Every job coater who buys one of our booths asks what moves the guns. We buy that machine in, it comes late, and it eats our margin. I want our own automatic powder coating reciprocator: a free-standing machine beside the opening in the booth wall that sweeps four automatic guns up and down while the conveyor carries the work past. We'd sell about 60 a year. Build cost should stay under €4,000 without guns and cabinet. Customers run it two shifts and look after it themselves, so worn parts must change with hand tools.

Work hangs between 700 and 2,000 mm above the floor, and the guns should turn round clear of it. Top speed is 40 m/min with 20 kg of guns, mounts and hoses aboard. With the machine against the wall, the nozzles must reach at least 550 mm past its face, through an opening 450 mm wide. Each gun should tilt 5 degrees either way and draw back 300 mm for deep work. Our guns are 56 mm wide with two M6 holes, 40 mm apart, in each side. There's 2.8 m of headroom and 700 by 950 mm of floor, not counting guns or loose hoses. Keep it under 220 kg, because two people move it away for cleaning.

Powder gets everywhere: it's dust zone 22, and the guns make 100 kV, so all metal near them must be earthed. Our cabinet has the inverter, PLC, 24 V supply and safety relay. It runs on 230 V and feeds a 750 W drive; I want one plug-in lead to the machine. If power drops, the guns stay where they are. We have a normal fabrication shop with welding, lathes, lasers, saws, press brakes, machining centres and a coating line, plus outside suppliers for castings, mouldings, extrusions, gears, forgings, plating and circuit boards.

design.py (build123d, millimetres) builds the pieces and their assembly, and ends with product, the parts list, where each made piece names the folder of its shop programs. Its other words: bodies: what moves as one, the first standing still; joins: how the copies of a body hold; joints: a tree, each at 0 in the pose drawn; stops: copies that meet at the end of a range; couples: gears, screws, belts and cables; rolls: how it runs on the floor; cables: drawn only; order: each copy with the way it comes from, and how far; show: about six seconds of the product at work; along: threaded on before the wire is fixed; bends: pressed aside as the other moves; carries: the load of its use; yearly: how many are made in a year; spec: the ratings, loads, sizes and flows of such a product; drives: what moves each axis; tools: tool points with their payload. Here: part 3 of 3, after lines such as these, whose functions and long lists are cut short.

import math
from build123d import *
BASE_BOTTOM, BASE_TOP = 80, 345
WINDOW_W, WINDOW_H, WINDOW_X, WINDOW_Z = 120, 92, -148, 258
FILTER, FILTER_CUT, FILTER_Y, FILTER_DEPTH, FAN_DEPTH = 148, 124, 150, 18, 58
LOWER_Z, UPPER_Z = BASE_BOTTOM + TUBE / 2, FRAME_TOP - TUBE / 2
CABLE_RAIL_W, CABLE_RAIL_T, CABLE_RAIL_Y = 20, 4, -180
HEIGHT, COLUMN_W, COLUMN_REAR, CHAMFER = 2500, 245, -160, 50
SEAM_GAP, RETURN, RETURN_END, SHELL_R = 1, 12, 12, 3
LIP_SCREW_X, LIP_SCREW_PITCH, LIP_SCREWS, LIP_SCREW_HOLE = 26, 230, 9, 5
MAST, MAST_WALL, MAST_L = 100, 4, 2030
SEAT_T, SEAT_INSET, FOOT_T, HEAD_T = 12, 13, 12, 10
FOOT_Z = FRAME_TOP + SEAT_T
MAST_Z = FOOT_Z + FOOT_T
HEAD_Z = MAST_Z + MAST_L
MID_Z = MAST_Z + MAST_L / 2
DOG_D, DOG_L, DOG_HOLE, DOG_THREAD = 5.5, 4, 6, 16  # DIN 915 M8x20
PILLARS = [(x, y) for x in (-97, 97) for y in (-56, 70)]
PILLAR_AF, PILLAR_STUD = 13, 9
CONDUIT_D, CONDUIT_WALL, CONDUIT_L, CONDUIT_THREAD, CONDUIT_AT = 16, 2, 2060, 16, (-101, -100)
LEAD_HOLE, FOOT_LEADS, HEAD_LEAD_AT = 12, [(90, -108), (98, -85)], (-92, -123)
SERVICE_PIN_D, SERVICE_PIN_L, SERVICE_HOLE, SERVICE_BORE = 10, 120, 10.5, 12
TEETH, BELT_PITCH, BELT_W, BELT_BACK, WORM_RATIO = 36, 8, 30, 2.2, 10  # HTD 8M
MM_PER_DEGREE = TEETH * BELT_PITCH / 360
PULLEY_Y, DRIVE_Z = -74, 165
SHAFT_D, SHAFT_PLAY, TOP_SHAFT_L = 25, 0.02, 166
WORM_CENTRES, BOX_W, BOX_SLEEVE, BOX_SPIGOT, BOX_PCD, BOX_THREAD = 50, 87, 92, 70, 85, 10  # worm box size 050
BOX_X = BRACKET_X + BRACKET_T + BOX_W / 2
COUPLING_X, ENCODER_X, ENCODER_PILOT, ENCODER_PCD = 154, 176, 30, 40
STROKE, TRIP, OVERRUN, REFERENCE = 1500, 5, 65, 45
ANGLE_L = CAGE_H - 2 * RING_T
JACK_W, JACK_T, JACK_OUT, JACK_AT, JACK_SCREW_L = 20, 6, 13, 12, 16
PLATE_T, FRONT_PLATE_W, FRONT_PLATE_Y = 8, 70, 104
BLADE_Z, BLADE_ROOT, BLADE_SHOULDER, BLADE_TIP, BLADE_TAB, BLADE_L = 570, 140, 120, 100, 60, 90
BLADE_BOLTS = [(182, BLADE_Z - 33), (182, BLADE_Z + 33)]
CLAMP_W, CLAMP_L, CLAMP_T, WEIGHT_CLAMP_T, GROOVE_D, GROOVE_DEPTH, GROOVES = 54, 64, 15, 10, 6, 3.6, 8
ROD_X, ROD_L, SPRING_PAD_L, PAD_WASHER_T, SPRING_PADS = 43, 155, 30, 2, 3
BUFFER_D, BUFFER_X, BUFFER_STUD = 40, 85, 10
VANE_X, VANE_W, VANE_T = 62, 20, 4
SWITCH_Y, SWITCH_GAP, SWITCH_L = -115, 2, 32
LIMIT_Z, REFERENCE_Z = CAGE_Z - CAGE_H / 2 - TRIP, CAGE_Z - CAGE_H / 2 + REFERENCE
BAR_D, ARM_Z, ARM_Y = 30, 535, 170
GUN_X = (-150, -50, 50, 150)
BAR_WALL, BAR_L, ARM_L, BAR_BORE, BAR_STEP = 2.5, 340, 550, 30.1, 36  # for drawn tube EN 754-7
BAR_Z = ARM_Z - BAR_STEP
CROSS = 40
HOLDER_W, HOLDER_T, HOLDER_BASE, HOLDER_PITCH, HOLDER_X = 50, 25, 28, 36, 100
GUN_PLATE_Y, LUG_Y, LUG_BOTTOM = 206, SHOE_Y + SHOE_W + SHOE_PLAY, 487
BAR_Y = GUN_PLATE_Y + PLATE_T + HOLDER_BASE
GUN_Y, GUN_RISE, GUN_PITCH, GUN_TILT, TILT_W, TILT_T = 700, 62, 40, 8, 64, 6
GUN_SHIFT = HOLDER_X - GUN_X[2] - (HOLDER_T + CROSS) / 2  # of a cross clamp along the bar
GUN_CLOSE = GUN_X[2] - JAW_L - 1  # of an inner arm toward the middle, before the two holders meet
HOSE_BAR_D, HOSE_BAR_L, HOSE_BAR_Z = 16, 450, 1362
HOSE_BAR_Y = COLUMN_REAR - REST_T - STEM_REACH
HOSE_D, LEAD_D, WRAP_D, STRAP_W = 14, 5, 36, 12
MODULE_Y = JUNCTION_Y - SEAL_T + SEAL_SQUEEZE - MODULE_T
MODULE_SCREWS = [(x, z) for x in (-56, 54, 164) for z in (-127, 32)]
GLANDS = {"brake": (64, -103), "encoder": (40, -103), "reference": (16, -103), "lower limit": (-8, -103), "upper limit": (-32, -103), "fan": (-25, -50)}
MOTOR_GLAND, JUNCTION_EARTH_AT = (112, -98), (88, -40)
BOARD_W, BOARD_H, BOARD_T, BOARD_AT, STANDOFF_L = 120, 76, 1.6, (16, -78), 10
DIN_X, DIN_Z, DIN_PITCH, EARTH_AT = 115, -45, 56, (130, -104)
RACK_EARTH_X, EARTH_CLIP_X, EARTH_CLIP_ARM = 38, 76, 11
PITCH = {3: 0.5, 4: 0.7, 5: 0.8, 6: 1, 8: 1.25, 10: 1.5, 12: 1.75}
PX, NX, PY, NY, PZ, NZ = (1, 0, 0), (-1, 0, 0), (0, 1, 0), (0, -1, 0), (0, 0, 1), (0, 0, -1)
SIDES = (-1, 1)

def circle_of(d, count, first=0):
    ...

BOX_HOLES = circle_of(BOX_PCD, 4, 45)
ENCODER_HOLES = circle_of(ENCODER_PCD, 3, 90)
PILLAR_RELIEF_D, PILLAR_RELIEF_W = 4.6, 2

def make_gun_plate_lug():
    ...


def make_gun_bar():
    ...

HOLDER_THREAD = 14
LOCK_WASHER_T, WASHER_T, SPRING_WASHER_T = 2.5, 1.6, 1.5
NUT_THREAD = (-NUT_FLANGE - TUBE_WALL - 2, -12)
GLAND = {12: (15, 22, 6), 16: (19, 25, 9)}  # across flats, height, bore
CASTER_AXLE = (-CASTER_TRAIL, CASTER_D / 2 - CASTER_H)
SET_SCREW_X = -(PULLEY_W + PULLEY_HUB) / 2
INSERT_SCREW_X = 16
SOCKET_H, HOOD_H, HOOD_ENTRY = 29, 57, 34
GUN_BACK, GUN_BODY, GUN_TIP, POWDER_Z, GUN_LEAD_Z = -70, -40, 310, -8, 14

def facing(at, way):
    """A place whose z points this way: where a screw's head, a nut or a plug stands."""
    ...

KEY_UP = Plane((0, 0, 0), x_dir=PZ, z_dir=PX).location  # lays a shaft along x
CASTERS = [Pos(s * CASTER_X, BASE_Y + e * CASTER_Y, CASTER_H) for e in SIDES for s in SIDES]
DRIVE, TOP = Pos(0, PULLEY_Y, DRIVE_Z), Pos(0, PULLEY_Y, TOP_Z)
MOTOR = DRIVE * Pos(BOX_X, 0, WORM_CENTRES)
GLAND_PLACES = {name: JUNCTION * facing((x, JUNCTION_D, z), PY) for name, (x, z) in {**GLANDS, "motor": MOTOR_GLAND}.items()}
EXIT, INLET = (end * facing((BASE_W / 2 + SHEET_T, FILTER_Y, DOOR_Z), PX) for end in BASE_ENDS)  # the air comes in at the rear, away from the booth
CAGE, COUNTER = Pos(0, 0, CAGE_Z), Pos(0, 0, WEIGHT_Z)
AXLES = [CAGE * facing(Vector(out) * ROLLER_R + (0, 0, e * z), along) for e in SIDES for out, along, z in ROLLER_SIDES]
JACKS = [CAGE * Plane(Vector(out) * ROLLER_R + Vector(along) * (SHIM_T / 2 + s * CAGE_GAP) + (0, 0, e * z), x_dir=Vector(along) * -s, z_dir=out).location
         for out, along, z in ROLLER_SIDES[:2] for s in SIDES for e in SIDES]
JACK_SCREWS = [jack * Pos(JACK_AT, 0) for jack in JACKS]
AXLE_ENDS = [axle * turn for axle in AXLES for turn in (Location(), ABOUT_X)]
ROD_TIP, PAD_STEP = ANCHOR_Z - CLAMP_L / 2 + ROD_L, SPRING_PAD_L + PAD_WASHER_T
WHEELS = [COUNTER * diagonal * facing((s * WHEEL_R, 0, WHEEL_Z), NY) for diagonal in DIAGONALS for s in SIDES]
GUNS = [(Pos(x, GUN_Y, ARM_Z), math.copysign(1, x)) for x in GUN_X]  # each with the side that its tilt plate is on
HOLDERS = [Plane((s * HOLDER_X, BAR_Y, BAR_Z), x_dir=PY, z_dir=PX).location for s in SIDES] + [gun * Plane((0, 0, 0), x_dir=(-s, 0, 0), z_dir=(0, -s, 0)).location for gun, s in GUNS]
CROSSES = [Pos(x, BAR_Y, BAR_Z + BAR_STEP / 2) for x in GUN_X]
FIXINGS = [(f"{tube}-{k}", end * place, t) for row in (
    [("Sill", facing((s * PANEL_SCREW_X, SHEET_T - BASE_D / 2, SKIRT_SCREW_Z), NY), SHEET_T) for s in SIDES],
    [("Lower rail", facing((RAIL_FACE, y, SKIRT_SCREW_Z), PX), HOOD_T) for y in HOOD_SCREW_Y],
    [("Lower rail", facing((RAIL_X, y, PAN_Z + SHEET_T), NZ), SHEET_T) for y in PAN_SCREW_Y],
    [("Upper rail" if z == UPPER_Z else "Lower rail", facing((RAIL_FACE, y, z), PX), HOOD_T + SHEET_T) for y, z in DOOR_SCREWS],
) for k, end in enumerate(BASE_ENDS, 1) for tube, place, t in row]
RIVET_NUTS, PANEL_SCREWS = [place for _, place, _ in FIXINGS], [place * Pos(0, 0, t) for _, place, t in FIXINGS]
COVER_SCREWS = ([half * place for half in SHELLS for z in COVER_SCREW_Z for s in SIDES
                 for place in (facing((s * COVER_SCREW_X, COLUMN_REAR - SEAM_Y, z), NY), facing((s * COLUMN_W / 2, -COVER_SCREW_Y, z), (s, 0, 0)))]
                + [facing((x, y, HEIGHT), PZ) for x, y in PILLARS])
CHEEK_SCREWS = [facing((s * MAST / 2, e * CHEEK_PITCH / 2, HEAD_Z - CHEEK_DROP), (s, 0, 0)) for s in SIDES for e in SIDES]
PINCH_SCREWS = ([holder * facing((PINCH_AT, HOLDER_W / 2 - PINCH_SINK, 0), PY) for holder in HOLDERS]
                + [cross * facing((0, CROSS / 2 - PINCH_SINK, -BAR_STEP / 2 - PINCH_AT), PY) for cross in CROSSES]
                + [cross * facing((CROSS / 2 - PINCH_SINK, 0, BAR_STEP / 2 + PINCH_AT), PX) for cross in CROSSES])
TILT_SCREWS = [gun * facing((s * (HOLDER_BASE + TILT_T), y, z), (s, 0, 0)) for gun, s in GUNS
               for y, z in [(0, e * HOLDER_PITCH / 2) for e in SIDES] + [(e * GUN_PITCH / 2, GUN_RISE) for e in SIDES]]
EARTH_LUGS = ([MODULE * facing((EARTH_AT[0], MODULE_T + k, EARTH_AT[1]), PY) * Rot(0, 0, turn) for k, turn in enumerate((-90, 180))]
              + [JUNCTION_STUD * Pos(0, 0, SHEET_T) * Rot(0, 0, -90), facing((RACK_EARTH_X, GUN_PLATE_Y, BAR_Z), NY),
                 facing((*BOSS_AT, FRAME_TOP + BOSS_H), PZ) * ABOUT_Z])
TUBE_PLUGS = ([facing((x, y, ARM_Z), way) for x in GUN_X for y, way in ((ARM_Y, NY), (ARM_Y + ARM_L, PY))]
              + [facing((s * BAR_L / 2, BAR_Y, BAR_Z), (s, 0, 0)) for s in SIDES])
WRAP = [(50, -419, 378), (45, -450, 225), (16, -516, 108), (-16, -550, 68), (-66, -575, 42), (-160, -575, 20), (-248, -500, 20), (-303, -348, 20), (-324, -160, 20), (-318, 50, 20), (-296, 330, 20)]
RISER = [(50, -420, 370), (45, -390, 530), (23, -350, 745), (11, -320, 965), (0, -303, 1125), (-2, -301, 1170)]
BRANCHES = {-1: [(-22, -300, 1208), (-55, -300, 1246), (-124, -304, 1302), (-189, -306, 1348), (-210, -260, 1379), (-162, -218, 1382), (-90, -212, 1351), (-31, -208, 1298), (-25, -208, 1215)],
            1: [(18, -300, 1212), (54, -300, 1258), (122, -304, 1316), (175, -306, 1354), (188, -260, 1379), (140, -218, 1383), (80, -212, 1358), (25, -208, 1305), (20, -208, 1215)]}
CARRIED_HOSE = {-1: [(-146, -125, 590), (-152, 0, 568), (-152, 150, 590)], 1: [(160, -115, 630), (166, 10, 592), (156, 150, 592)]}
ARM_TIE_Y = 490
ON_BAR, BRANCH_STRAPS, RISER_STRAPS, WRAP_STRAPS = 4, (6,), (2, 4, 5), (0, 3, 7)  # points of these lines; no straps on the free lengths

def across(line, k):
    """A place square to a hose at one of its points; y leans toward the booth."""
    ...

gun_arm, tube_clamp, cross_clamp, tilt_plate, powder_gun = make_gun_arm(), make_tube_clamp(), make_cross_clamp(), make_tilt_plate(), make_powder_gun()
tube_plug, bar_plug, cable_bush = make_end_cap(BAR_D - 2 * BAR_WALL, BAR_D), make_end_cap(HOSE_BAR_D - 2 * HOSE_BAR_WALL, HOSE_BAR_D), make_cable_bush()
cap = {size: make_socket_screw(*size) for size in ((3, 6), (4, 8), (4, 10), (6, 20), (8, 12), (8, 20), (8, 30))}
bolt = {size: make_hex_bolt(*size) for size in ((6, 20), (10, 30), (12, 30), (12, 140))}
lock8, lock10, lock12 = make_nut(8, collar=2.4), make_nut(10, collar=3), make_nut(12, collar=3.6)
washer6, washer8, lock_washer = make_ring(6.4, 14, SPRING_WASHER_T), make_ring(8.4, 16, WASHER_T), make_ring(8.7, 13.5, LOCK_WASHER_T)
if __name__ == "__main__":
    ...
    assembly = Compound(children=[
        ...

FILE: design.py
        Pos(PLATE_T / 2, LUG_Y, BLADE_Z) * make_gun_plate_lug(),  # Gun plate lug-1
        *[facing((1.5 * PLATE_T, y, z), PX) * bolt[10, 30] for y, z in BLADE_BOLTS],  # Bolt M10
        *[facing((-PLATE_T / 2, y, z), NX) * lock10 for y, z in BLADE_BOLTS],  # Nut M10
        Pos(0, BAR_Y, BAR_Z) * make_gun_bar(),  # Gun bar-1
        *[place * tube_clamp for place in HOLDERS],  # Tube clamp
        *[facing((s * HOLDER_X, GUN_PLATE_Y, BAR_Z + e * HOLDER_PITCH / 2), NY) * cap[6, 20] for s in SIDES for e in SIDES],  # Gun plate screw
        *[place * cross_clamp for place in CROSSES],  # Cross clamp
        *[place * cap[8, 30] for place in PINCH_SCREWS],  # Pinch screw
        *[Pos(x, ARM_Y, ARM_Z) * gun_arm for x in GUN_X],  # Gun arm
        *[place * tube_plug for place in TUBE_PLUGS],  # Tube end cap
        *[gun * Pos(s * (HOLDER_BASE + TILT_T / 2), 0) * tilt_plate for gun, s in GUNS],  # Tilt plate
        *[gun * Pos(0, 0, GUN_RISE) * powder_gun for gun, s in GUNS],  # Powder gun
        *[place * washer6 for place in TILT_SCREWS],  # Tilt washer
        *[place * Pos(0, 0, SPRING_WASHER_T) * bolt[6, 20] for place in TILT_SCREWS],  # Tilt screw
    ])


# ---------------------------------------------------------------- product
def copies(name, first, last=None):
    """copies("Pin", 3) gives Pin-1 to Pin-3; copies("Pin", 2, 3) gives Pin-2 and Pin-3."""
    return [f"{name}-{k}" for k in (range(1, first + 1) if last is None else range(first, last + 1))]


def origin(place):
    return [round(v, 3) for v in place.position]


def heading(place, sign=1):
    return [round(sign * v, 6) for v in Plane(place).z_dir]


def made(material, finish, *names):
    return {name: {"folder": name.lower().replace(" ", "_"), "material": material, "finish": finish} for name in names}


def bought(name, material, finish, grams, *threads, **more):
    return {"bought": name, "material": material, "finish": finish, "grams": grams, **({"threads": list(threads)} if threads else {}), **more}


def thread(male, d, start, end, pitch=None):
    return {"male": male, "d": d, "pitch": pitch or PITCH[d], "from": start, "to": end}


YELLOW, GREY, BLACK, ZINC = "#f5a800 paint", "#30373e paint", "#1e2024 paint", "zinc steel"
S235, DC01, FREE_CUTTING, ALUMINIUM = "mild steel S235", "steel DC01", "free-cutting steel 11SMnPb30", "aluminium 6061-T6"
GEARMOTOR = "brake motor 230 V 3-phase 750 W 1400 rpm IEC 80 B14, IP55, zone 22, thermal protector in the winding, enclosed brake 24 V 10 N m, with worm gearbox size 050, 10:1"
CASTER = "swivel castor 50 mm, polyamide wheel, total brake, 110 kg"
ENCODER = "incremental encoder 50 mm, 1024 pulses, complementary outputs, 24 V 2 W, IP65, zone 22"
CONNECTOR = "multipole connector set size 10B, 18 poles and earth, 500 V 16 A: latched socket and plug with cable gland"
PEDESTAL = "pedestal ball bearing UCP205"
SWITCH_THREAD = thread(True, 12, (0, 0, 0), (0, 0, SWITCH_L - 4), 1)

pieces = {
    **made(S235, GREY, "Lower rail", "Upper rail", "Sill", "Cross tube", "Earth boss", "Junction frame", "Cable rail", "Post", "Caster pad", "Mast seat", "Gearbox bracket", "Bracket rib", "Gusset",
           "Mast", "Conduit", "Foot plate", "Head plate", "Head cheek", "Switch bracket", "Cage ring", "Cage angle", "Jack block", "Switch vane", "Counterweight"),
    **made("structural steel S355", GREY, "Cage front", "Carriage blade", "Gun plate", "Gun plate lug"),  # these bear a sideways knock on a nozzle
    **made(S235, ZINC, "Belt anchor", "Weight clamp", "Backing plate"),
    **made(S235, BLACK, "Hose bracket", "Hose stem", "Hose bar"),
    **made(DC01, GREY, "Base hood", "Side door", "Rear panel", "Front panel", "Floor pan", "Junction box"),
    **made(DC01, BLACK, "Connector plate"),
    **made(DC01, YELLOW, "Rear shell", "Front shell", "Shell hook", "Top cap"),
    **made(DC01, ZINC, "Encoder bracket"),
    **made("galvanised steel DX51D", ZINC, "Lip strip"),
    **made("steel C45", "steel", "Drive shaft", "Top shaft"),
    **made(FREE_CUTTING, ZINC, "Bearing spacer", "Axle sleeve", "Cap pillar"),
    **made(FREE_CUTTING, BLACK, "Tee clamp"),
    **made("acetal (POM)", "white plastic", "Roller", "Corner wheel", "Blade shoe"),
    **made(ALUMINIUM, "aluminium", "Belt clamp", "Gun bar", "Gun arm", "Tube clamp", "Cross clamp", "Tilt plate"),  # the rack stays bare, so that every clamp passes the earth on
    **made("rubber EPDM", "black rubber", "Slot lip"),
    **made("foam", "black rubber", "Column gasket", "Module gasket", "Lip end"),  # closed-cell EPDM
    **made("FR4", "green plastic", "Connection board"),
    "Gearbox case": bought(GEARMOTOR, "aluminium A380", "#3c6ea5 paint", 2400, *[thread(False, 8, (s * BOX_W / 2, y, z), (s * (BOX_W / 2 - BOX_THREAD), y, z)) for s in SIDES for y, z in BOX_HOLES]),
    "Worm wheel": bought(GEARMOTOR, "phosphor bronze", "bronze", 1100),
    "Motor stator": bought(GEARMOTOR, "aluminium A380", "#3c6ea5 paint", 8200),
    "Motor rotor": bought(GEARMOTOR, "steel C45", "steel", 3600),
    "Motor brake": bought(GEARMOTOR, "steel C45", "blackened steel", 1800),
    "Fan cowl": bought(GEARMOTOR, DC01, "#3c6ea5 paint", 500),
    "Pulley": bought("toothed pulley HTD 36-8M-30, bore 25 H7 with keyway", "steel C45", "blackened steel", 1800, thread(False, 6, (30, 0, SET_SCREW_X), (15.8, 0, SET_SCREW_X))),
    "Belt": bought("toothed belt HTD 8M-30, antistatic polyurethane with steel cords, 4816 long", "TPU", "black rubber", 950),
    "Key": bought("parallel key DIN 6885 A 8x7x40", "steel C45", "steel", 17),
    "Shaft circlip": bought("circlip DIN 471 25x1.2", "spring steel", "blackened steel", 2, flexible=True),
    "Roller circlip": bought("circlip DIN 472 28x1.2", "spring steel", "blackened steel", 2, flexible=True),
    "Pedestal housing": bought(PEDESTAL, "cast iron", "#2f6b4f paint", 680),
    "Pedestal insert": bought(PEDESTAL, "bearing steel 100Cr6", "steel", 130, thread(False, 6, (INSERT_SCREW_X, 0, 16.9), (INSERT_SCREW_X, 0, SHAFT_D / 2))),
    "Coupling": bought("beam coupling 25 x 30, bores 10 and 8", ALUMINIUM, "aluminium", 32, *[thread(False, 4, (x, 0, 12.5), (x, 0, r)) for x, r in ((-10, 5), (10, 4))]),
    "Encoder case": bought(ENCODER, "aluminium A380", "black paint", 240, *[thread(False, 4, (0, y, z), (8, y, z)) for y, z in ENCODER_HOLES]),
    "Encoder shaft": bought(ENCODER, "stainless steel 303", "steel", 25),
    "Caster plate": bought(CASTER, DC01, ZINC, 90),
    "Caster fork": bought(CASTER, DC01, ZINC, 80),
    "Caster wheel": bought(CASTER, "PA6", "#efe9da plastic", 35),
    "Buffer": bought("rubber buffer 40 x 50, 60 Shore A, with M8 stud", "rubber NR", "black rubber", 95, thread(True, 8, (0, 0, 0), (0, 0, -BUFFER_STUD))),
    "Service pin": bought("clevis pin ISO 2341 A 10 x 120", "steel C45", ZINC, 82),
    "Filter fan": bought("filter fan 148 x 148, snap-in, 55 m3/h, 24 V 5.5 W, IP54, with filter mat", "ABS V0", "#30373e plastic", 600),
    "Exit filter": bought("exit filter 148 x 148, snap-in, IP54, with filter mat", "ABS V0", "#30373e plastic", 150),
    "Seam tape": bought("self-adhesive foam sealing tape 7 x 1.5", "foam", "black rubber", 4),
    "Gland nut": bought("gland lock nut M12x1.5", "brass C360", "chrome", 2, thread(False, 12, (0, 0, 0), (0, 0, 3), 1.5)),

    "Motor gland nut": bought("gland lock nut M16x1.5", "brass C360", "chrome", 2.8, thread(False, 16, (0, 0, 0), (0, 0, 3), 1.5)),
    "Cable clip": bought("rubber-lined cable clamp DIN 3016 for a 3 mm lead", DC01, ZINC, 4),
    "Limit switch": bought("inductive limit switch M12x1, 4 mm, normally closed, 24 V 0.3 W, zone 22", "brass C360", "chrome", 25, SWITCH_THREAD),
    "Reference sensor": bought("inductive proximity sensor M12x1, 4 mm, normally closed, 24 V 0.3 W, zone 22", "brass C360", "chrome", 25, SWITCH_THREAD),
    "Switch nut": bought("sensor nut M12x1", "brass C360", "chrome", 4, thread(False, 12, (0, 0, 0), (0, 0, 4), 1)),
    "Tension pad": bought("polyurethane pad ISO 10069 20 x 32, set to 30", "TPU", "#c0392b plastic", 10),
    "Pad washer": bought("large washer DIN 9021 8.4", S235, ZINC, 6),
    "Axle bolt": bought("hexagon bolt DIN 931 M12x140", "bolt steel 23MnB4", ZINC, 139, thread(True, 12, (0, 0, -104), (0, 0, -140))),
    "Axle washer": bought("small washer ISO 7092 12", S235, ZINC, 3),
    "Axle shim": bought("shim ring DIN 988 12 x 18", DC01, "steel", 1),
    "Cheek screw": bought("dog-point set screw DIN 915 M8x20", "alloy steel 42CrMo4", "blackened steel", 6, thread(True, 8, (0, 0, DOG_THREAD), (0, 0, 0))),
    "Rivet nut": bought("rivet nut M5, flat head, knurled, grip 0.5 to 3", S235, ZINC, 2, thread(False, 5, (0, 0, NUT_THREAD[0]), (0, 0, NUT_THREAD[1])), set=True),
    "Tilt washer": bought("conical spring washer DIN 6796 M6", "spring steel", ZINC, 1.5),  # pressed flat
    "Lock washer": bought("wedge-locking washer pair DIN 25201 M8", "spring steel", ZINC, 2),
    "Shoulder screw": bought("socket shoulder screw 8 x 12, M6", "alloy steel 42CrMo4", "blackened steel", 12, thread(True, 6, (0, 0, 0), (0, 0, -11))),
    "Belt keeper": bought("socket shoulder screw 8 x 60, M6", "alloy steel 42CrMo4", "blackened steel", 31, thread(True, 6, (0, 0, 0), (0, 0, -11))),
    "Socket housing": bought(CONNECTOR, "aluminium A380", "#b9bec4 paint", 190),
    "Plug hood": bought(CONNECTOR, "aluminium A380", "#c9ced4 paint", 230),
    "Terminal rail": bought("DIN rail 35 x 7.5, 72 long", DC01, ZINC, 25),
    "Terminal block": bought("terminal block, 6 ways, 500 V 24 A, with rail clip", "PA6 V0", "grey plastic", 60),
    "Earth lug": bought("earth ring terminal M5", "copper", "tin", 2),
    "Powder gun": bought("automatic corona powder gun, 100 kV cascade, input 24 V 15 W", "acetal (POM)", "#dfe5ee plastic", 700,
                         *[thread(False, 6, (s * HOLDER_BASE, e * GUN_PITCH / 2, 0), (s * (HOLDER_BASE - HOLDER_THREAD), e * GUN_PITCH / 2, 0)) for s in SIDES for e in SIDES]),
    "Tube end cap": bought("ribbed end cap for tube 30 x 2.5", "LDPE", "black plastic", 3, flexible=True),
    "Bar end cap": bought("ribbed end cap for tube 16 x 3", "LDPE", "black plastic", 1, flexible=True),
    "Cable bush": bought("push-in cable grommet 12", "rubber EPDM", "black rubber", 1),
    "Cover screw": {"bought": "ISO7380 M5x10", "finish": YELLOW},
    "Hose bracket screw": {"bought": "ISO7380 M6x16", "finish": "blackened steel"},
    "Module screw": {"bought": "ISO7380 M5x10", "finish": "blackened steel"},
    **{name: {"bought": size} for name, size in {
        "Earth screw": "ISO7380 M5x8", "Panel screw": "ISO7380 M5x16", "Caster screw": "ISO7380 M6x10", "Clamp screw": "ISO7380 M6x25", "Weight clamp screw": "ISO7380 M6x20",
        "Board screw": "ISO4762 M3x6", "Screw M4x8": "ISO4762 M4x8", "Socket screw": "ISO4762 M4x10", "Tilt screw": "ISO4017 M6x20", "Bracket washer": "ISO7089 M8",
        "Gun plate screw": "ISO4762 M6x20", "Bracket screw": "ISO4762 M8x12", "Gearbox screw": "ISO4762 M8x20", "Pinch screw": "ISO4762 M8x30",
        "Lip screw": "ISO7380 M4x8", "Bolt M10": "ISO4017 M10x30", "Foot bolt": "ISO4017 M12x30", "Tension bolt": f"ROD M8x{ROD_L}",
        "Coupling set screw": "ISO4026 M4x6", "Set screw": "ISO4026 M6x6", "Pulley set screw": "ISO4026 M6x12", "Jack screw": f"ISO4026 M6x{JACK_SCREW_L}", "Jack nut": "ISO4035 M6",
        "Earth nut": "ISO4032 M5", "Tension nut": "ISO4032 M8", "Lock nut": "ISO4035 M8", "Cheek nut": "ISO4035 M8",
        "Keeper nut": "ISO7040 M8", "Nut M10": "ISO7040 M10", "Axle nut": "ISO7040 M12", "Pedestal washer": "ISO7089 M10", "Foot washer": "ISO7089 M12",
        "Foot dowel": "ISO2338 8x24", "Shell pin": "ISO2338 8x20", "Clinch nut": "CLINCH M4", "Standoff": f"STANDOFF M3x{STANDOFF_L}", "Earth stud": "STUD M5x16",
        "Cable gland": "GLAND M12", "Motor gland": "GLAND M16",
        "Bearing inner ring": "BEARING 6001", "Bearing outer ring": "BEARING 6001"}.items()},  # sealed both sides
}
pieces["Conduit"]["threads"] = [thread(True, CONDUIT_D, (0, 0, 0), (0, 0, CONDUIT_THREAD), 1.5)]
pieces["Foot plate"]["threads"] = [thread(False, CONDUIT_D, (*CONDUIT_AT, FOOT_T), (*CONDUIT_AT, 0), 1.5)]
pieces["Cap pillar"]["threads"] = [thread(True, 6, (0, 0, -PILLAR_RELIEF_W), (0, 0, -PILLAR_STUD))]
pieces["Head plate"]["threads"] = [thread(False, 6, (x, y, HEAD_T), (x, y, 0)) for x, y in PILLARS]

FOUR, EIGHT = range(1, 5), range(1, 9)
CARRIED = {"Cage ring": 2, "Cage angle": 4, "Switch vane": 2, "Cage front": 1, "Carriage blade": 1, "Blade shoe": 1, "Bearing spacer": 8, "Bearing inner ring": 16, "Axle sleeve": 16,
           "Axle shim": 8, "Axle washer": 16, "Axle bolt": 8, "Axle nut": 8, "Jack block": 8, "Jack screw": 8, "Jack nut": 8, "Belt anchor": 2, "Belt clamp": 2, "Clamp screw": 8,
           "Tension bolt": 4, "Tension pad": 12, "Pad washer": 12, "Tension nut": 4, "Lock nut": 8, "Keeper nut": 4,
           "Gun plate": 1, "Gun plate lug": 1, "Nut M10": 2, "Gun bar": 1, "Tube clamp": 2, "Gun plate screw": 4, "Pinch screw": 2, "Earth screw": 2, "Cable clip": 1}


def tilt_screws(first):
    return copies("Tilt screw", first, first + 1) + copies("Tilt washer", first, first + 1)


bodies = {
    "frame": ["Mast-1"],
    "carriage": [c for name, count in CARRIED.items() for c in copies(name, count)] + copies("Bolt M10", 5, 6) + copies("Tube end cap", 9, 10) + ["Earth lug-4"],
    **{f"arm {k}": [f"Cross clamp-{k}", f"Pinch screw-{k + 6}", f"Pinch screw-{k + 10}", f"Gun arm-{k}", *copies("Tube end cap", 2 * k - 1, 2 * k)] for k in FOUR},
    **{f"holder {k}": [f"Tube clamp-{k + 2}", f"Pinch screw-{k + 2}", f"Tilt plate-{k}", *tilt_screws(4 * k - 3)] for k in FOUR},
    **{f"gun {k}": [f"Powder gun-{k}", *tilt_screws(4 * k - 1)] for k in FOUR},
    "counterweight": ["Counterweight-1", "Weight clamp-1", *copies("Weight clamp screw", 4), *copies("Shoulder screw", 4)],
    "drive shaft": ["Drive shaft-1", "Worm wheel-1", "Key-1", "Key-2", "Pulley-1", "Pulley set screw-1", "Shaft circlip-1", "Coupling-1", *copies("Coupling set screw", 2), "Encoder shaft-1"],
    "top shaft": ["Top shaft-1", "Key-3", "Pulley-2", "Pulley set screw-2", *copies("Pedestal insert", 2), *copies("Set screw", 2)],
    "rotor": ["Motor rotor-1"],
    **{f"roller {k}": [f"Roller-{k}", *copies("Bearing outer ring", 2 * k - 1, 2 * k), *copies("Roller circlip", 2 * k - 1, 2 * k)] for k in EIGHT},
    **{f"corner wheel {k}": [f"Corner wheel-{k}"] for k in FOUR},
    **{f"caster fork {k}": [f"Caster fork-{k}"] for k in FOUR},
    **{f"caster wheel {k}": [f"Caster wheel-{k}"] for k in FOUR},
}


def hinge(body, on, place):
    return {"name": body, "type": "hinge", "on": on, "moves": body, "at": origin(place), "axis": heading(place)}


def gun_settings(k):
    """Set by hand and clamped: across, toward the booth, and tilt. A slack clamp also turns on its tube, and the arm slides in its cross clamp"""
    gun, s = GUNS[k - 1]
    beyond = {"range": [-GUN_CLOSE, GUN_SHIFT]} if abs(GUN_X[k - 1]) < HOLDER_X else {"range": [-GUN_SHIFT, CROSS + 3], "comes_out": True}
    return [{"name": f"across {k}", "type": "slide", "on": "carriage", "moves": f"arm {k}", "at": [GUN_X[k - 1], BAR_Y, BAR_Z], "axis": [s, 0, 0], **beyond,
             "holds_by": [f"Cross clamp-{k}", "Gun bar-1"]},
            {"name": f"reach {k}", "type": "slide", "on": f"arm {k}", "moves": f"holder {k}", "at": origin(gun), "axis": PY,
             "range": [BAR_Y + CROSS / 2 - GUN_Y - GUN_BODY, ARM_Y + ARM_L - GUN_Y + HOLDER_T / 2 + 3], "comes_out": True, "holds_by": [f"Tube clamp-{k + 2}", f"Gun arm-{k}"]},
            {"name": f"tilt {k}", "type": "hinge", "on": f"holder {k}", "moves": f"gun {k}", "at": origin(gun * Pos(0, GUN_PITCH / 2, GUN_RISE)), "axis": PX,
             "range": [-GUN_TILT, GUN_TILT], "holds_by": [f"Tilt plate-{k}", f"Powder gun-{k}"]}]


joints = [
    {"name": "lift", "type": "slide", "on": "frame", "moves": "carriage", "at": origin(CAGE), "axis": PZ, "range": [-OVERRUN, STROKE + OVERRUN]},
    {"name": "counterweight", "type": "slide", "on": "frame", "moves": "counterweight", "at": origin(COUNTER), "axis": PZ, "range": [-STROKE - OVERRUN, OVERRUN]},
    hinge("drive shaft", "frame", DRIVE * Pos(BOX_X, 0) * KEY_UP),
    hinge("top shaft", "frame", TOP * KEY_UP),
    hinge("rotor", "frame", MOTOR * facing((0, 0, 0), PY)),
    *[joint for k in FOUR for joint in gun_settings(k)],
    *[hinge(f"roller {k}", "carriage", place) for k, place in zip(EIGHT, AXLES)],
    *[hinge(f"corner wheel {k}", "counterweight", place) for k, place in zip(FOUR, WHEELS)],  # 1 off the walls: they turn only when the weight sways
    *[hinge(f"caster fork {k}", "frame", place) for k, place in zip(FOUR, CASTERS)],
    *[hinge(f"caster wheel {k}", f"caster fork {k}", place * facing((0, *CASTER_AXLE), PX)) for k, place in zip(FOUR, CASTERS)],
]

couples = [
    {"follows": "drive shaft", "drive": "lift", "ratio": -1 / MM_PER_DEGREE, "between": ["Pulley-1", "Belt clamp-1"], "belt": "Belt-1"},
    {"follows": "rotor", "drive": "drive shaft", "ratio": WORM_RATIO, "between": ["Motor rotor-1", "Worm wheel-1"], "unit": True},
    {"follows": "top shaft", "drive": "drive shaft", "ratio": 1, "between": ["Pulley-2", "Pulley-1"], "belt": "Belt-1"},
    {"follows": "counterweight", "drive": "top shaft", "ratio": MM_PER_DEGREE, "between": ["Weight clamp-1", "Pulley-2"], "belt": "Belt-1"},
    *[{"follows": f"roller {k}", "drive": "lift", "between": [f"Roller-{k}", "Mast-1"], "friction": True} for k in EIGHT],
]


def joined(how, first, *others):
    return [[first, other, how] for other in others]


joins = [
    # MIG fillet welds
    *[j for k in (1, 2) for j in joined("weld", f"Lower rail-{k}", *copies("Sill", 2), *copies("Post", 2 * k - 1, 2 * k))],
    *[j for k in (1, 2) for j in joined("weld", f"Upper rail-{k}", *copies("Cross tube", 4), *copies("Post", 2 * k - 1, 2 * k))],
    *joined("weld", "Lower rail-1", "Caster pad-2", "Caster pad-4"), *joined("weld", "Lower rail-2", "Caster pad-1", "Caster pad-3"),
    *joined("weld", "Junction frame-1", "Junction box-1", "Sill-1", "Cross tube-4"), *joined("weld", "Cable rail-1", *copies("Lower rail", 2)),
    *joined("weld", "Cross tube-4", "Earth boss-1"),
    *joined("weld", "Mast seat-1", *copies("Cross tube", 2), "Gearbox bracket-1", *copies("Bracket rib", 2)),
    *joined("weld", "Gearbox bracket-1", *copies("Bracket rib", 2)),
    *joined("weld", "Foot plate-1", "Mast-1", *copies("Gusset", 4), "Switch bracket-1"), *joined("weld", "Mast-1", *copies("Gusset", 4)),
    *joined("weld", "Head plate-1", *copies("Head cheek", 2), "Switch bracket-2"),
    *[j for ring in copies("Cage ring", 2) for j in joined("weld", ring, *copies("Cage angle", 4), *copies("Switch vane", 2), "Cage front-1")],
    *[j for k, angle in zip(FOUR, (2, 1, 3, 1)) for j in joined("weld", f"Cage angle-{angle}", *copies("Jack block", 2 * k - 1, 2 * k))],
    *joined("weld", "Cage front-1", "Carriage blade-1"), *joined("weld", "Gun plate-1", "Gun plate lug-1"), *joined("weld", "Hose bracket-1", "Hose stem-1"),
    # spot welds
    ["Rear shell-1", "Shell hook-1", "weld"], ["Front shell-1", "Shell hook-2", "weld"],
    # stuck on, and snapped in
    *joined("glue", "Rear shell-1", *copies("Seam tape", 2)), *[j for lip in copies("Slot lip", 2) for j in joined("glue", lip, *copies("Lip end", 2))],
    ["Exit filter-1", "Side door-1", "snap"], ["Filter fan-1", "Side door-2", "snap"],
    # With the carriage parked, the pin goes through mast and counterweight before belt, drive or guns come off; here it is stowed.
    ["Service pin-1", "Foot plate-1", "rests"],
    # upset behind the tube's wall
    *[[f"Rivet nut-{k}", tube, "stake"] for k, (tube, _, _) in enumerate(FIXINGS, 1)],
    # pressed in
    *joined("press", "Connector plate-1", *copies("Clinch nut", 6), *copies("Standoff", 4), "Earth stud-1"),
    *joined("press", "Junction box-1", "Earth stud-2"), *joined("press", "Mast seat-1", *copies("Foot dowel", 2)), *joined("press", "Head plate-1", *copies("Shell pin", 2)),
    *[j for k in EIGHT for j in joined("press", f"Roller-{k}", *copies("Bearing outer ring", 2 * k - 1, 2 * k))],
    *[j for k in FOUR for j in joined("press", f"Gun arm-{k}", *copies("Tube end cap", 2 * k - 1, 2 * k))],
    *joined("press", "Gun bar-1", *copies("Tube end cap", 9, 10)), *joined("press", "Hose bar-1", *copies("Bar end cap", 2)),
    *[[host, bush, "press"] for host, bush in zip(("Foot plate-1", "Foot plate-1", "Head plate-1", "Conduit-1"), copies("Cable bush", 4))],
    # clamped
    *joined("clamp", "Gun bar-1", *copies("Tube clamp", 2)),
    *[[f"Gun arm-{k}", f"Cross clamp-{k}", "clamp"] for k in FOUR],
    *joined("clamp", "Terminal block-1", "Terminal rail-1"),
]


def put(names, way=None, travel=40, **more):
    return {"put": [names] if isinstance(names, str) else names, **({"from": way, "travel": travel} if way else {}), **more}


def drive_in(name, places, first=1, last=None, travel=35):
    """Steps for screws, nuts and caps, each from the side of its head."""
    ways = {}
    for k in range(first, (last or len(places)) + 1):
        ways.setdefault(tuple(heading(places[k - 1])), []).append(f"{name}-{k}")
    return [put(names, way, travel) for way, names in ways.items()]


def group(name, *steps):
    return {"group": name, "steps": list(steps)}


def roller_group(k):
    steps = [put(f"Roller-{k}")]
    for n in (2 * k - 1, 2 * k):
        way = heading(AXLE_ENDS[n - 1])
        steps += [put(f"Bearing spacer-{k}", way, 60)] * (n == 2 * k)
        steps += [put([f"Bearing inner ring-{n}", f"Bearing outer ring-{n}"], way), put(f"Roller circlip-{n}", way), put(f"Axle sleeve-{n}", way)]
    return group(f"roller {k}", *steps, put(f"Axle shim-{k}", heading(AXLES[k - 1])))


def axle_steps(k):
    entry = (NX, NY)[(k - 1) % 2]  # the rollers with jack screws come in first, through the cage
    way, back = heading(AXLES[k - 1]), heading(AXLES[k - 1], -1)
    return [put(f"@roller {k}", entry, 260), put(f"Axle washer-{2 * k - 1}", way), put(f"Axle washer-{2 * k}", back), put(f"Axle bolt-{k}", way, 190), put(f"Axle nut-{k}", back)]


def anchor_group(k):
    outward, rods = (NZ, PZ)[k - 1], (2 * k - 1, 2 * k)
    stack = [[f"Lock nut-{2 * r - n}" for r in rods] for n in (1, 0)] + [copies("Tension nut", *rods)]
    stack += [[f"{name}-{SPRING_PADS * r - n}" for r in rods] for n in range(SPRING_PADS) for name in ("Pad washer", "Tension pad")]
    return group(f"anchor {k}", put(f"Belt anchor-{k}"), put(copies("Tension bolt", *rods), outward, 70), *[put(names, outward, ROD_L) for names in stack])


def anchor_steps(k):
    e = SIDES[k - 1]
    return [put(f"@anchor {k}", path=[[0, 0, e * (ANGLE_L / 2 - ROD_TIP - 1)], [0, -60, 0]]), put(copies("Keeper nut", 2 * k - 1, 2 * k), (0, 0, e))]


def belt_end_steps(k):
    """The clamp goes in between the pad stacks and up or down behind the anchor, with the belt's end in its teeth."""
    return [put(f"Belt clamp-{k}", path=[[0, 0, SIDES[k - 1] * (CLAMP_L + 2)], [0, -60, 0]]), put(copies("Clamp screw", 4 * k - 3, 4 * k), NY)]


def switch_steps(name, k):
    outer, inner = (NX, PX) if k == 2 else (PX, NX)
    return [put(name, outer), put(f"Switch nut-{2 * k - 1}", inner, 12), put(f"Switch nut-{2 * k}", outer)]


def gun_group(k):
    side = (GUNS[k - 1][1], 0, 0)
    return group(f"gun {k}", put(f"Gun arm-{k}"), *drive_in("Tube end cap", TUBE_PLUGS, 2 * k - 1, 2 * k), put(f"Tube clamp-{k + 2}", PY, 50), put(f"Pinch screw-{k + 2}", NZ),
                 put(f"Tilt plate-{k}", side), put(f"Powder gun-{k}", PZ, 60), *[put(copies(name, 4 * k - 3, 4 * k), side) for name in ("Tilt washer", "Tilt screw")])


def gun_steps(k):
    steps = [put(f"Cross clamp-{k}", PX, BAR_L + 20), put(f"Pinch screw-{k + 6}", PY), put(f"Pinch screw-{k + 10}", PX)]
    return steps + [put(f"Tube clamp-{(k + 1) // 2}", PX, BAR_L)] * (k % 2)


# Every screw of drive, mast, carriage and counterweight that has no lock nut or lock washer goes in with medium threadlocker.
order = [
    group("seat", put("Gearbox bracket-1"), put(copies("Bracket rib", 2), NX), put("Mast seat-1", PZ)),
    group("junction box", put("Junction box-1"), put("Earth stud-2", PY), put("Junction frame-1", NY)),
    group("mast", put("Foot plate-1"), put("Mast-1", PZ), put(copies("Gusset", 2), PY, 100), put(copies("Gusset", 3, 4), NY, 120), put("Switch bracket-1", PZ)),
    # frame
    put("Lower rail-1"), put(copies("Sill", 2), NX), put("Lower rail-2", NX), put(copies("Caster pad", 4), NZ), put(copies("Post", 4), PZ),
    put(copies("Upper rail", 2), PZ), put(copies("Cross tube", 4), PZ, 60), put("@junction box", PZ, 260), put("Cable rail-1", NZ), put("@seat", PZ, 260), put("Earth boss-1", PZ),
    *drive_in("Rivet nut", RIVET_NUTS), put("Floor pan-1", NZ), *drive_in("Panel screw", PANEL_SCREWS, 9, 14),
    *[put([f"Caster plate-{k}", f"Caster fork-{k}", f"Caster wheel-{k}"], NZ) for k in FOUR], put(copies("Caster screw", 16), NZ, 80),
    put([*copies("Cable gland", len(GLANDS)), "Motor gland-1"], PY), put([*copies("Gland nut", len(GLANDS)), "Motor gland nut-1"], NY, 120),
    put("Base hood-1", PZ, 300), *drive_in("Panel screw", PANEL_SCREWS, 5, 8), put("Column gasket-1", PZ),
    # drive: the gearmotor passes the front opening, all else the side doorways, as in service
    put(["Gearbox case-1", "Worm wheel-1", "Motor stator-1", "Motor rotor-1", "Motor brake-1", "Fan cowl-1"], path=[[5, 0, 0], [0, 340, 0], [0, 0, 16], [0, 200, 0]]),
    put(copies("Lock washer", 4), NX), put(copies("Gearbox screw", 4), NX),
    group("drive shaft", put("Drive shaft-1"), put(copies("Key", 2), PZ)),
    put("@drive shaft", NX, 430), put("Shaft circlip-1", PX, 140), put("Pulley-1", path=[[-120, 0, 0], [0, 0, 40], [-200, 0, 0]]), put("Shaft circlip-2", NX, 240), put("Pulley set screw-1", PZ, 20),
    put("Coupling-1", PX, 130), put("Coupling set screw-1", PZ, 15),
    group("encoder", put("Encoder bracket-1"), put(["Encoder case-1", "Encoder shaft-1"], PX), put(copies("Screw M4x8", 3), NX, 60)),
    put("@encoder", PX, 140), put(copies("Bracket washer", 2), path=[[20, 0, 0], [0, -120, 0]]), put(copies("Bracket screw", 2), PX, 140), put("Coupling set screw-2", PZ, 15),
    # connection module
    group("module", put("Connector plate-1"), put(copies("Clinch nut", 4), PY), put([*copies("Clinch nut", 5, 6), *copies("Standoff", 4), "Earth stud-1"], NY, 60),
          put(["Socket housing-1", "Plug hood-1"], NY, 60),
          put(copies("Socket screw", 4), NY, 15), put("Connection board-1", PY), put(copies("Board screw", 4), PY),
          put("Terminal rail-1", PY), put(copies("Screw M4x8", 4, 5), PY), put("Terminal block-1", PX, 80), put("Earth lug-1", PY), put("Earth lug-2", PY), put("Earth nut-1", PY),
          put("Module gasket-1", PY, 60)),
    put("Earth lug-3", NY, 120), put("Earth nut-2", NY, 120), put("@module", NY, 100), put(copies("Module screw", len(MODULE_SCREWS)), NY, 60),
    # mast and carriage
    put(copies("Foot dowel", 2), PZ), put("@mast", PZ), put(copies("Foot washer", 4), PZ), put(copies("Foot bolt", 4), PZ), put([*copies("Cable bush", 2), *copies("Buffer", 2)], PZ),
    *switch_steps("Limit switch-1", 1), *switch_steps("Reference sensor-1", 3),
    *[roller_group(k) for k in EIGHT], anchor_group(1), anchor_group(2),
    group("carriage", put("Cage ring-1"), put(copies("Cage angle", 4), PZ), *drive_in("Jack block", JACKS), put([*copies("Switch vane", 2), "Cage front-1"], PZ), put("Cage ring-2", PZ),
          put("Carriage blade-1", PY), *[step for k in (2, 6, 1, 5, 3, 4, 7, 8) for step in axle_steps(k)], *anchor_steps(1), *anchor_steps(2)),
    put("@carriage", PZ, MAST_L), *drive_in("Jack screw", JACK_SCREWS), *drive_in("Jack nut", JACK_SCREWS),
    # The open belt is clamped to the counterweight on the bench. The weight is lowered on an eye bolt, and hangs on the service pin until both ends are clamped and tensioned.
    group("counterweight", put("Counterweight-1"), *drive_in("Corner wheel", WHEELS, travel=60), *drive_in("Shoulder screw", WHEELS, travel=60),
          put("Belt-1", in_place="threaded"), put("Weight clamp-1", NY, 20), put(copies("Weight clamp screw", 4), NY)),
    put("@counterweight", PZ, 460),
    # head and belt ends
    group("head", put("Head plate-1"), put([*copies("Head cheek", 2), "Switch bracket-2"], NZ), put(copies("Shell pin", 2), PZ), *switch_steps("Limit switch-2", 2)),
    put("@head", PZ, 200), *drive_in("Cheek screw", CHEEK_SCREWS), *drive_in("Cheek nut", CHEEK_SCREWS), put(copies("Buffer", 3, 4), NZ),
    group("top shaft", put("Top shaft-1"), put("Key-3", PZ), put("Pulley-2", NX, 120), put("Pulley set screw-2", PZ),
          put(["Pedestal housing-1", "Pedestal insert-1"], NX, 50), put(["Pedestal housing-2", "Pedestal insert-2"], PX, 50), put(copies("Set screw", 2), PZ)),
    put("@top shaft", PZ), put(copies("Pedestal washer", 4), PZ, 80), put(copies("Bolt M10", 4), PZ, 100),
    *belt_end_steps(2), *belt_end_steps(1), put("Belt keeper-1", path=[[-90, 0, 0], [0, 0, 60], [-240, 0, 0]]), put("Service pin-1", PZ, SERVICE_PIN_L + 10),
    put("Conduit-1", PZ, CONDUIT_L), put(copies("Cable bush", 3, 4), PZ), put(copies("Cap pillar", 4), PZ, 100),
    # covers
    group("hose rest", put("Hose bracket-1"), put("Hose stem-1", NY), put("Tee clamp-1", PZ), put("Hose bar-1", PX, 260), put(copies("Set screw", 3, 4), PY),
          put("Bar end cap-1", NX), put("Bar end cap-2", PX)),
    group("rear shell", put("Rear shell-1"), put("Shell hook-1", PY, 160), put("Backing plate-1", PY, 160), put("@hose rest", NY), put(copies("Hose bracket screw", 4), NY), put(copies("Seam tape", 2), PY)),
    group("front shell", put("Front shell-1"), put("Shell hook-2", NY, 160), *[put(lip, NY, 180) for lip in copies("Slot lip", 2)], put(copies("Lip strip", 2), NY, 160),
          put(copies("Lip screw", 2 * LIP_SCREWS), PY), put(copies("Lip end", 2), NY, 180)),
    put("@rear shell", path=[[0, 0, RETURN_END - 1], [0, -170, 0]]), *drive_in("Cover screw", COVER_SCREWS, 1, 8),
    put("@front shell", path=[[0, 0, RETURN_END - 1], [0, 230, 0]]), *drive_in("Cover screw", COVER_SCREWS, 9, 16), put("Blade shoe-1", PY, 70),
    put("Top cap-1", PZ), *drive_in("Cover screw", COVER_SCREWS, 17, 20),
    put("Rear panel-1", NY), put("Front panel-1", PY), *drive_in("Panel screw", PANEL_SCREWS, 1, 4),
    put("Side door-1", PX), put("Side door-2", NX), *drive_in("Panel screw", PANEL_SCREWS, 15), put("Exit filter-1", PX), put("Filter fan-1", NX, 70),
    # guns
    group("gun plate", put("Gun plate-1"), put("Gun plate lug-1", NY), put(["Earth lug-4", "Cable clip-1"], NY), put(copies("Earth screw", 2), NY)), *[gun_group(k) for k in FOUR],
    group("gun rack", put("Gun bar-1"), *[step for k in FOUR for step in gun_steps(k)], *drive_in("Tube end cap", TUBE_PLUGS, 9, 10),
          put("@gun plate", NY, 60), put(copies("Gun plate screw", 4), NY), put(copies("Pinch screw", 2), PZ)),
    put("@gun rack", PY, 60), put(copies("Bolt M10", 5, 6), PX, 35), put(copies("Nut M10", 2), NX, 16), *[put(f"@gun {k}", PY, 120) for k in FOUR],
    put("Earth lug-5", PZ), put("Earth screw-3", PZ),
]


def cable(d, finish, *points, body="frame"):
    """A cable through points (x, y, z), or (x, y, z, direction) where it must run a given way; a body's name switches to that body."""
    spots = []
    for p in points:
        if isinstance(p, str):
            body = p
        else:
            spots.append((body, Vector(*p[:3]), p[3:]))
    through = []
    for k, (body, at, way) in enumerate(spots):
        legs = [(b[1] - a[1]).normalized() for a, b in zip(spots[max(k - 1, 0):k + 1], spots[max(k - 1, 0) + 1:k + 2])]
        way = Vector(*way[0]) if way else sum(legs, Vector())
        through.append([body, [round(v, 1) for v in at], [round(v, 3) for v in way.normalized()]])
    return {"d": d, "finish": finish, "through": through}


def lug_end(k, sign):
    """Where a lead leaves (1) or enters (-1) an earth lug."""
    lug = Plane(EARTH_LUGS[k - 1])
    return (*lug.from_local_coords((20, 0, 3)), tuple(lug.x_dir * sign))


def hose_line(s, in_riser, right, behind):
    """From the wrap to the gun rack on one side of the column, so far from the middle of the riser and from the branch's first hose."""
    line = [Vector(p) + Vector(*in_riser) for p in RISER]
    for k, p in enumerate(BRANCHES[s]):
        square = Plane(across(BRANCHES[s], k))
        line.append(Vector(p) + square.x_dir * math.copysign(right, square.x_dir.X) + square.y_dir * math.copysign(behind, square.y_dir.Y + square.y_dir.Z * (k >= ON_BAR)))
    first, *carried = [(x + right, y, z + behind) for x, y, z in CARRIED_HOSE[s]]
    return [*map(tuple, line[:-1]), (*line[-1], (-0.15 * s, 0, -1)), "carriage", (*first, (0.35 * s, 0.65, -0.65)), *carried]


def gun_lines(k):
    """Powder hose and low-voltage lead of one gun, and the tie that takes their pull; an inner gun's lie next to those of its outer neighbour."""
    x, s, beside = GUN_X[k - 1], GUNS[k - 1][1], (HOSE_D + LEAD_D) / 2
    inner, lines = abs(x) < HOLDER_X, []
    for d, finish, in_riser, right, on_arm, z in ((HOSE_D, "#d3d2d0 plastic", (s * HOSE_D / 2, (inner - 0.5) * HOSE_D), 0, (BAR_D + HOSE_D) / 2, POWDER_Z),
                                                  (LEAD_D, "black rubber", (s * LEAD_D * (0.5 + inner), HOSE_D + LEAD_D / 2), beside, BAR_D / 2, GUN_LEAD_Z)):
        line = hose_line(s, in_riser, right, HOSE_D * inner)
        lines.append(cable(d, finish, *line, (line[-1][0], BAR_Y + CROSS, line[-1][2], PY), f"arm {k}", (x + right, ARM_TIE_Y, ARM_Z + on_arm, PY),
                           f"gun {k}", (x, GUN_Y + GUN_BACK, ARM_Z + GUN_RISE + z, PY)))
    return [*lines, tie((x, ARM_TIE_Y, ARM_Z + HOSE_D / 2), 0, 36, 47, f"arm {k}")]


def tie(at, turn, w, h, body="frame"):
    """A cable tie: an upright loop, turned about z."""
    loop = Plane(Pos(at) * Rot(0, 0, turn) * facing((0, 0, 0), PY))
    ring = [(*loop.from_local_coords((w * u, h * v)), tuple(loop.y_dir * h * u - loop.x_dir * w * v)) for u, v in circle_of(1, 8)]
    return cable(1.5, "black plastic", *ring, ring[0], body=body)


def strap(d, place):
    """A hook-and-loop strap round a bundle of hoses."""
    return cable(d, "black rubber", *[tuple((place * Pos(0, 0, e * STRAP_W / 2)).position) for e in SIDES])


# The board's plugs, as (x, y) on the board
HEADERS = {"brake feed": (-42, 28), "control": (-12, 28), "fan": (40, 28), "brake": (-42, -28), "encoder": (-18, -28), "reference": (6, -28), "lower limit": (22, -28), "upper limit": (38, -28)}
HEADER_H = 10


def at_header(name):
    """The mouth of a header; the keyed plug on the lead is left out"""
    x, y = HEADERS[name]
    return WINDOW_X + BOARD_AT[0] - x, MODULE_Y + STANDOFF_L + BOARD_T + HEADER_H, WINDOW_Z + BOARD_AT[1] + y


def through_gland(name):
    """Both ends of a lead's gland; the spare loop in the box, which lets the module come out, is left out"""
    return [(*(GLAND_PLACES[name] * Pos(0, 0, z)).position, PY) for z in (-8, GLAND[16][1])]


def from_board(name):
    return [(*at_header(name), PY), *through_gland(name)]


def along_rail(name, lane):
    """From the board down to the cable rail, and along it past the belt."""
    return [*from_board(name), (WINDOW_X + GLANDS[name][0] + 15, CABLE_RAIL_Y + lane - 12, 132), *[(x, CABLE_RAIL_Y + lane, LOWER_Z + 3, PX) for x in RAIL_TIE_X]]


def switch_lead(name, lane, hole, bend_y, z):
    return cable(4, "black rubber", *along_rail(name, lane), (hole[0], -165, 165), (hole[0], -138, 255), (*hole, 330, PZ), (*hole, MAST_Z + 4, PZ),
                 (SWITCH_TAIL + 12, bend_y, z - 14, PZ), (SWITCH_TAIL, SWITCH_Y, z, NX))


SWITCH_TAIL = VANE_X + SWITCH_GAP + SWITCH_L
TERMINAL_X, TERMINAL_Y, TERMINAL_Z, MOTOR_Z = WINDOW_X + DIN_X, MODULE_Y + 22, WINDOW_Z + DIN_Z, DRIVE_Z + WORM_CENTRES
RAIL_TIE_X, EARTH = (-50, 45), "#9ab52a plastic"
PLUG_Y = MODULE_Y - SOCKET_H - HOOD_ENTRY

# Supply: the cabinet at the booth (230 V, 10 A; inverter, 24 V supply, PLC, stop button and safety relay) is left out.
# All of it arrives at the 18-pole plug by one hybrid lead, in which the motor cores and the signal pairs each have their own screen.
#   3 x 230 V, 3.3 A (5 A peak), from the inverter: poles 1-3 (16 A) -> terminal block -> screened 4 x 1.5 mm2 -> motor; this screen lies on earth at both ends.
#   Motor's thermal protector: a pair of 0.75 mm2 in the same cable -> terminal block -> poles 4-5 -> the inverter's trip input.
#   Brake, 24 V 1.1 A, fused 2 A in the cabinet: through two monitored contacts of the safety relay -> pole 6 -> J6 -> K1 -> J5 -> 2 x 0.75 mm2; back by its own pole 7.
#     The PLC works K1 by pole 8, for ordinary starts and stops only.
#   24 V, 0.4 A, from the cabinet's supply: poles 9-10 -> J1, fuse F1 1 A -> encoder, three switches and filter fan (J8, 2 x 0.25 mm2).
#   Lower and upper limit, normally closed: J3 and J4, 3 x 0.25 mm2; by poles 11-12 to the safety relay and the PLC.
#   Reference sensor: J7, 3 x 0.25 mm2; by pole 13 to the PLC. The vane covers it from 45 above zero downward.
#     After power-up the carriage creeps down until it is covered, then up until it is free; that edge sets the counter, and checks it whenever it is passed.
#   Encoder: J2, three screened pairs of 0.25 mm2; A, /A, B and /B by poles 14-17 to the PLC's differential counter; its screen by pole 18 to the cabinet's earth bar.
#   The stop button or a limit drops the safety relay, which itself cuts the inverter's torque, the brake's current and the guns.
#     A spring-return key at the cabinet bridges the limits, and its second contact keeps the guns off meanwhile; the PLC then lets the carriage creep only away from the open one.
#   Earth: plug -> terminal block -> motor and earth stud -> lead to the junction box, which is welded to the frame; mast and covers by masked screw seats.
#   The carriage runs on plastic rollers, so an extra-flexible earth lead rises from the masked face of the frame's boss with the hoses, and is clamped to the gun plate ahead of its lug.
#     From there metal touches metal: by masked seats to blade and cage, and to the bare tube clamps, bar, cross clamps, arms, holders and tilt plates.
#   Each gun has a 24 V lead and a powder hose from its control unit; its rinsing-air tube is left out, and the bundle ends on the floor
cables = [
    *[line for k in FOUR for line in gun_lines(k)],
    cable(3, EARTH, lug_end(5, 1), (80, -360, 390), (56, -372, 620), *hose_line(1, (12, 0), 6, HOSE_D / 2)[2:-1], (145, 105, 560), (112, 182, 505), *[(EARTH_CLIP_X - 8 * s, GUN_PLATE_Y - 4.2, BAR_Z, NX) for s in SIDES], lug_end(4, -1)),
    *[tie((BRANCHES[s][ON_BAR][0], HOSE_BAR_Y, HOSE_BAR_Z + HOSE_D), 45 * s, 36, 52) for s in SIDES],
    *[tie((x, CABLE_RAIL_Y, LOWER_Z), 90, 29, 18) for x in RAIL_TIE_X],
    cable(WRAP_D, "#55575e plastic", *WRAP),
    *[strap(WRAP_D + 3, across(WRAP, k)) for k in WRAP_STRAPS],
    *[strap(WRAP_D, across(RISER, k)) for k in RISER_STRAPS],
    *[strap(2 * HOSE_D + 2, across(BRANCHES[s], k) * Pos(0, HOSE_D / 2)) for s in SIDES for k in BRANCH_STRAPS],
    cable(14, "black rubber", (WINDOW_X + 56, PLUG_Y, WINDOW_Z, PX), (-15, -408, 228), (40, -445, 165), (30, -520, 84), (-50, -590, 27), (-165, -596, 9), (-266, -512, 9), (-324, -353, 9),
          (-346, -160, 9), (-340, 50, 9), (-318, 330, 9)),
    cable(7, "grey rubber", (WINDOW_X + 20, MODULE_Y + 10, WINDOW_Z + 5, PY), (WINDOW_X + 60, MODULE_Y + 42, WINDOW_Z + 12, PX), (TERMINAL_X, TERMINAL_Y, TERMINAL_Z + 24, NZ)),
    cable(9, "#e07b1a rubber", (WINDOW_X + MOTOR_GLAND[0], TERMINAL_Y, TERMINAL_Z - 24, NZ), *through_gland("motor"), (-64, -140, 185), (-62, -55, 207), (BOX_X - 98, PULLEY_Y + 103, MOTOR_Z, PY)),
    cable(3, EARTH, (WINDOW_X + EARTH_AT[0], MODULE_Y + 8, TERMINAL_Z - 24, NZ), lug_end(1, -1)),
    cable(3, EARTH, lug_end(2, 1), (WINDOW_X + JUNCTION_EARTH_AT[0], MODULE_Y + 40, WINDOW_Z + EARTH_AT[1], PY), lug_end(3, -1)),
    *[cable(d, "grey rubber", (WINDOW_X + x, MODULE_Y + 10, WINDOW_Z - 5, PY), (WINDOW_X + 2 * x + 30, MODULE_Y + 42, WINDOW_Z - 27), (*at_header(name), NY))
      for d, x, name in ((6, -10, "control"), (4, 2, "brake feed"))],
    cable(6, "black rubber", *from_board("brake"), (-90, CABLE_RAIL_Y + 10, 135), (-94, -80, BASE_BOTTOM + 3, PY), (-94, 130, BASE_BOTTOM + 3, PY), (-60, PULLEY_Y + 295, 190),
          (0, PULLEY_Y + 300, MOTOR_Z, PX), (BOX_X - 52.5, PULLEY_Y + 300, MOTOR_Z, PX)),
    cable(6, "grey rubber", *along_rail("encoder", -5), (150, -165, 104), (ENCODER_X + 24, PULLEY_Y - 30, 100), (ENCODER_X + 26, PULLEY_Y, DRIVE_Z - 30, PZ)),
    cable(4, "black rubber", *from_board("fan"), (*(INLET * Pos(-52, 52, -FAN_DEPTH)).position, NX)),
    switch_lead("lower limit", 5, FOOT_LEADS[0], SWITCH_Y, LIMIT_Z), switch_lead("reference", 1, FOOT_LEADS[1], SWITCH_Y + 5, REFERENCE_Z),
    cable(4, "black rubber", *from_board("upper limit"), (-150, -160, 200), (*CONDUIT_AT, 310, PZ), (*CONDUIT_AT, FOOT_Z + CONDUIT_L + 5, PZ),
          ((CONDUIT_AT[0] + HEAD_LEAD_AT[0]) / 2, (CONDUIT_AT[1] + HEAD_LEAD_AT[1]) / 2, FOOT_Z + CONDUIT_L + 22), (*HEAD_LEAD_AT, FOOT_Z + CONDUIT_L + 5, NZ),
          (*HEAD_LEAD_AT, HEAD_Z - 4, NZ), (-SWITCH_TAIL - 12, SWITCH_Y, 2 * MID_Z - LIMIT_Z + 14, NZ), (-SWITCH_TAIL, SWITCH_Y, 2 * MID_Z - LIMIT_Z, PX)),
]

product = {
    "name": "Powder coating reciprocator",
    "yearly": 60,
    "pieces": pieces,
    "bodies": bodies,
    "joins": joins,
    "joints": joints,
    "couples": couples,
    "bends": [[lip, other] for lip in copies("Slot lip", 2) for other in ("Blade shoe-1", "Carriage blade-1")],
    # Should the brake fail too, a pair of buffers takes about 40 J in the 20 before the cage meets the gussets or the cheeks.
    "stops": [{"joint": "lift", "at": -OVERRUN, "between": ["Cage ring-1", "Buffer-1"]}, {"joint": "lift", "at": STROKE + OVERRUN, "between": ["Cage ring-2", "Buffer-3"]}],
    # 5.1 N m x 10 x 0.85 on a pitch radius of 45.8 gives 940 N; 140 rpm x 288 mm gives 40 m/min.
    "drives": [{"joint": "lift", "by": ["Motor stator-1", "Motor rotor-1"], "rated": 940, "peak": 1400, "speed": 670, "brake": True}],
    "tools": [{"on": "Gun bar-1", "at": [0, BAR_Y, BAR_Z], "payload_kg": 20}],
    "rolls": {"along": PY, "wheels": [[f"caster wheel {k}", f"Caster wheel-{k}"] for k in FOUR]},
    "carries": [{"on": ["Gun bar-1"], "newtons": 200}],
    "cables": cables,
    "order": order,
    "show": [{"move": {"lift": STROKE}, "seconds": 3.5}, {"move": {"lift": 0}, "seconds": 3.5}],
    "spec": {"grams": 186000, "size": [None, None, HEIGHT], "volts": 230, "watts": 750, "loads": [{"joint": "lift", "newtons": 1400}]},
}
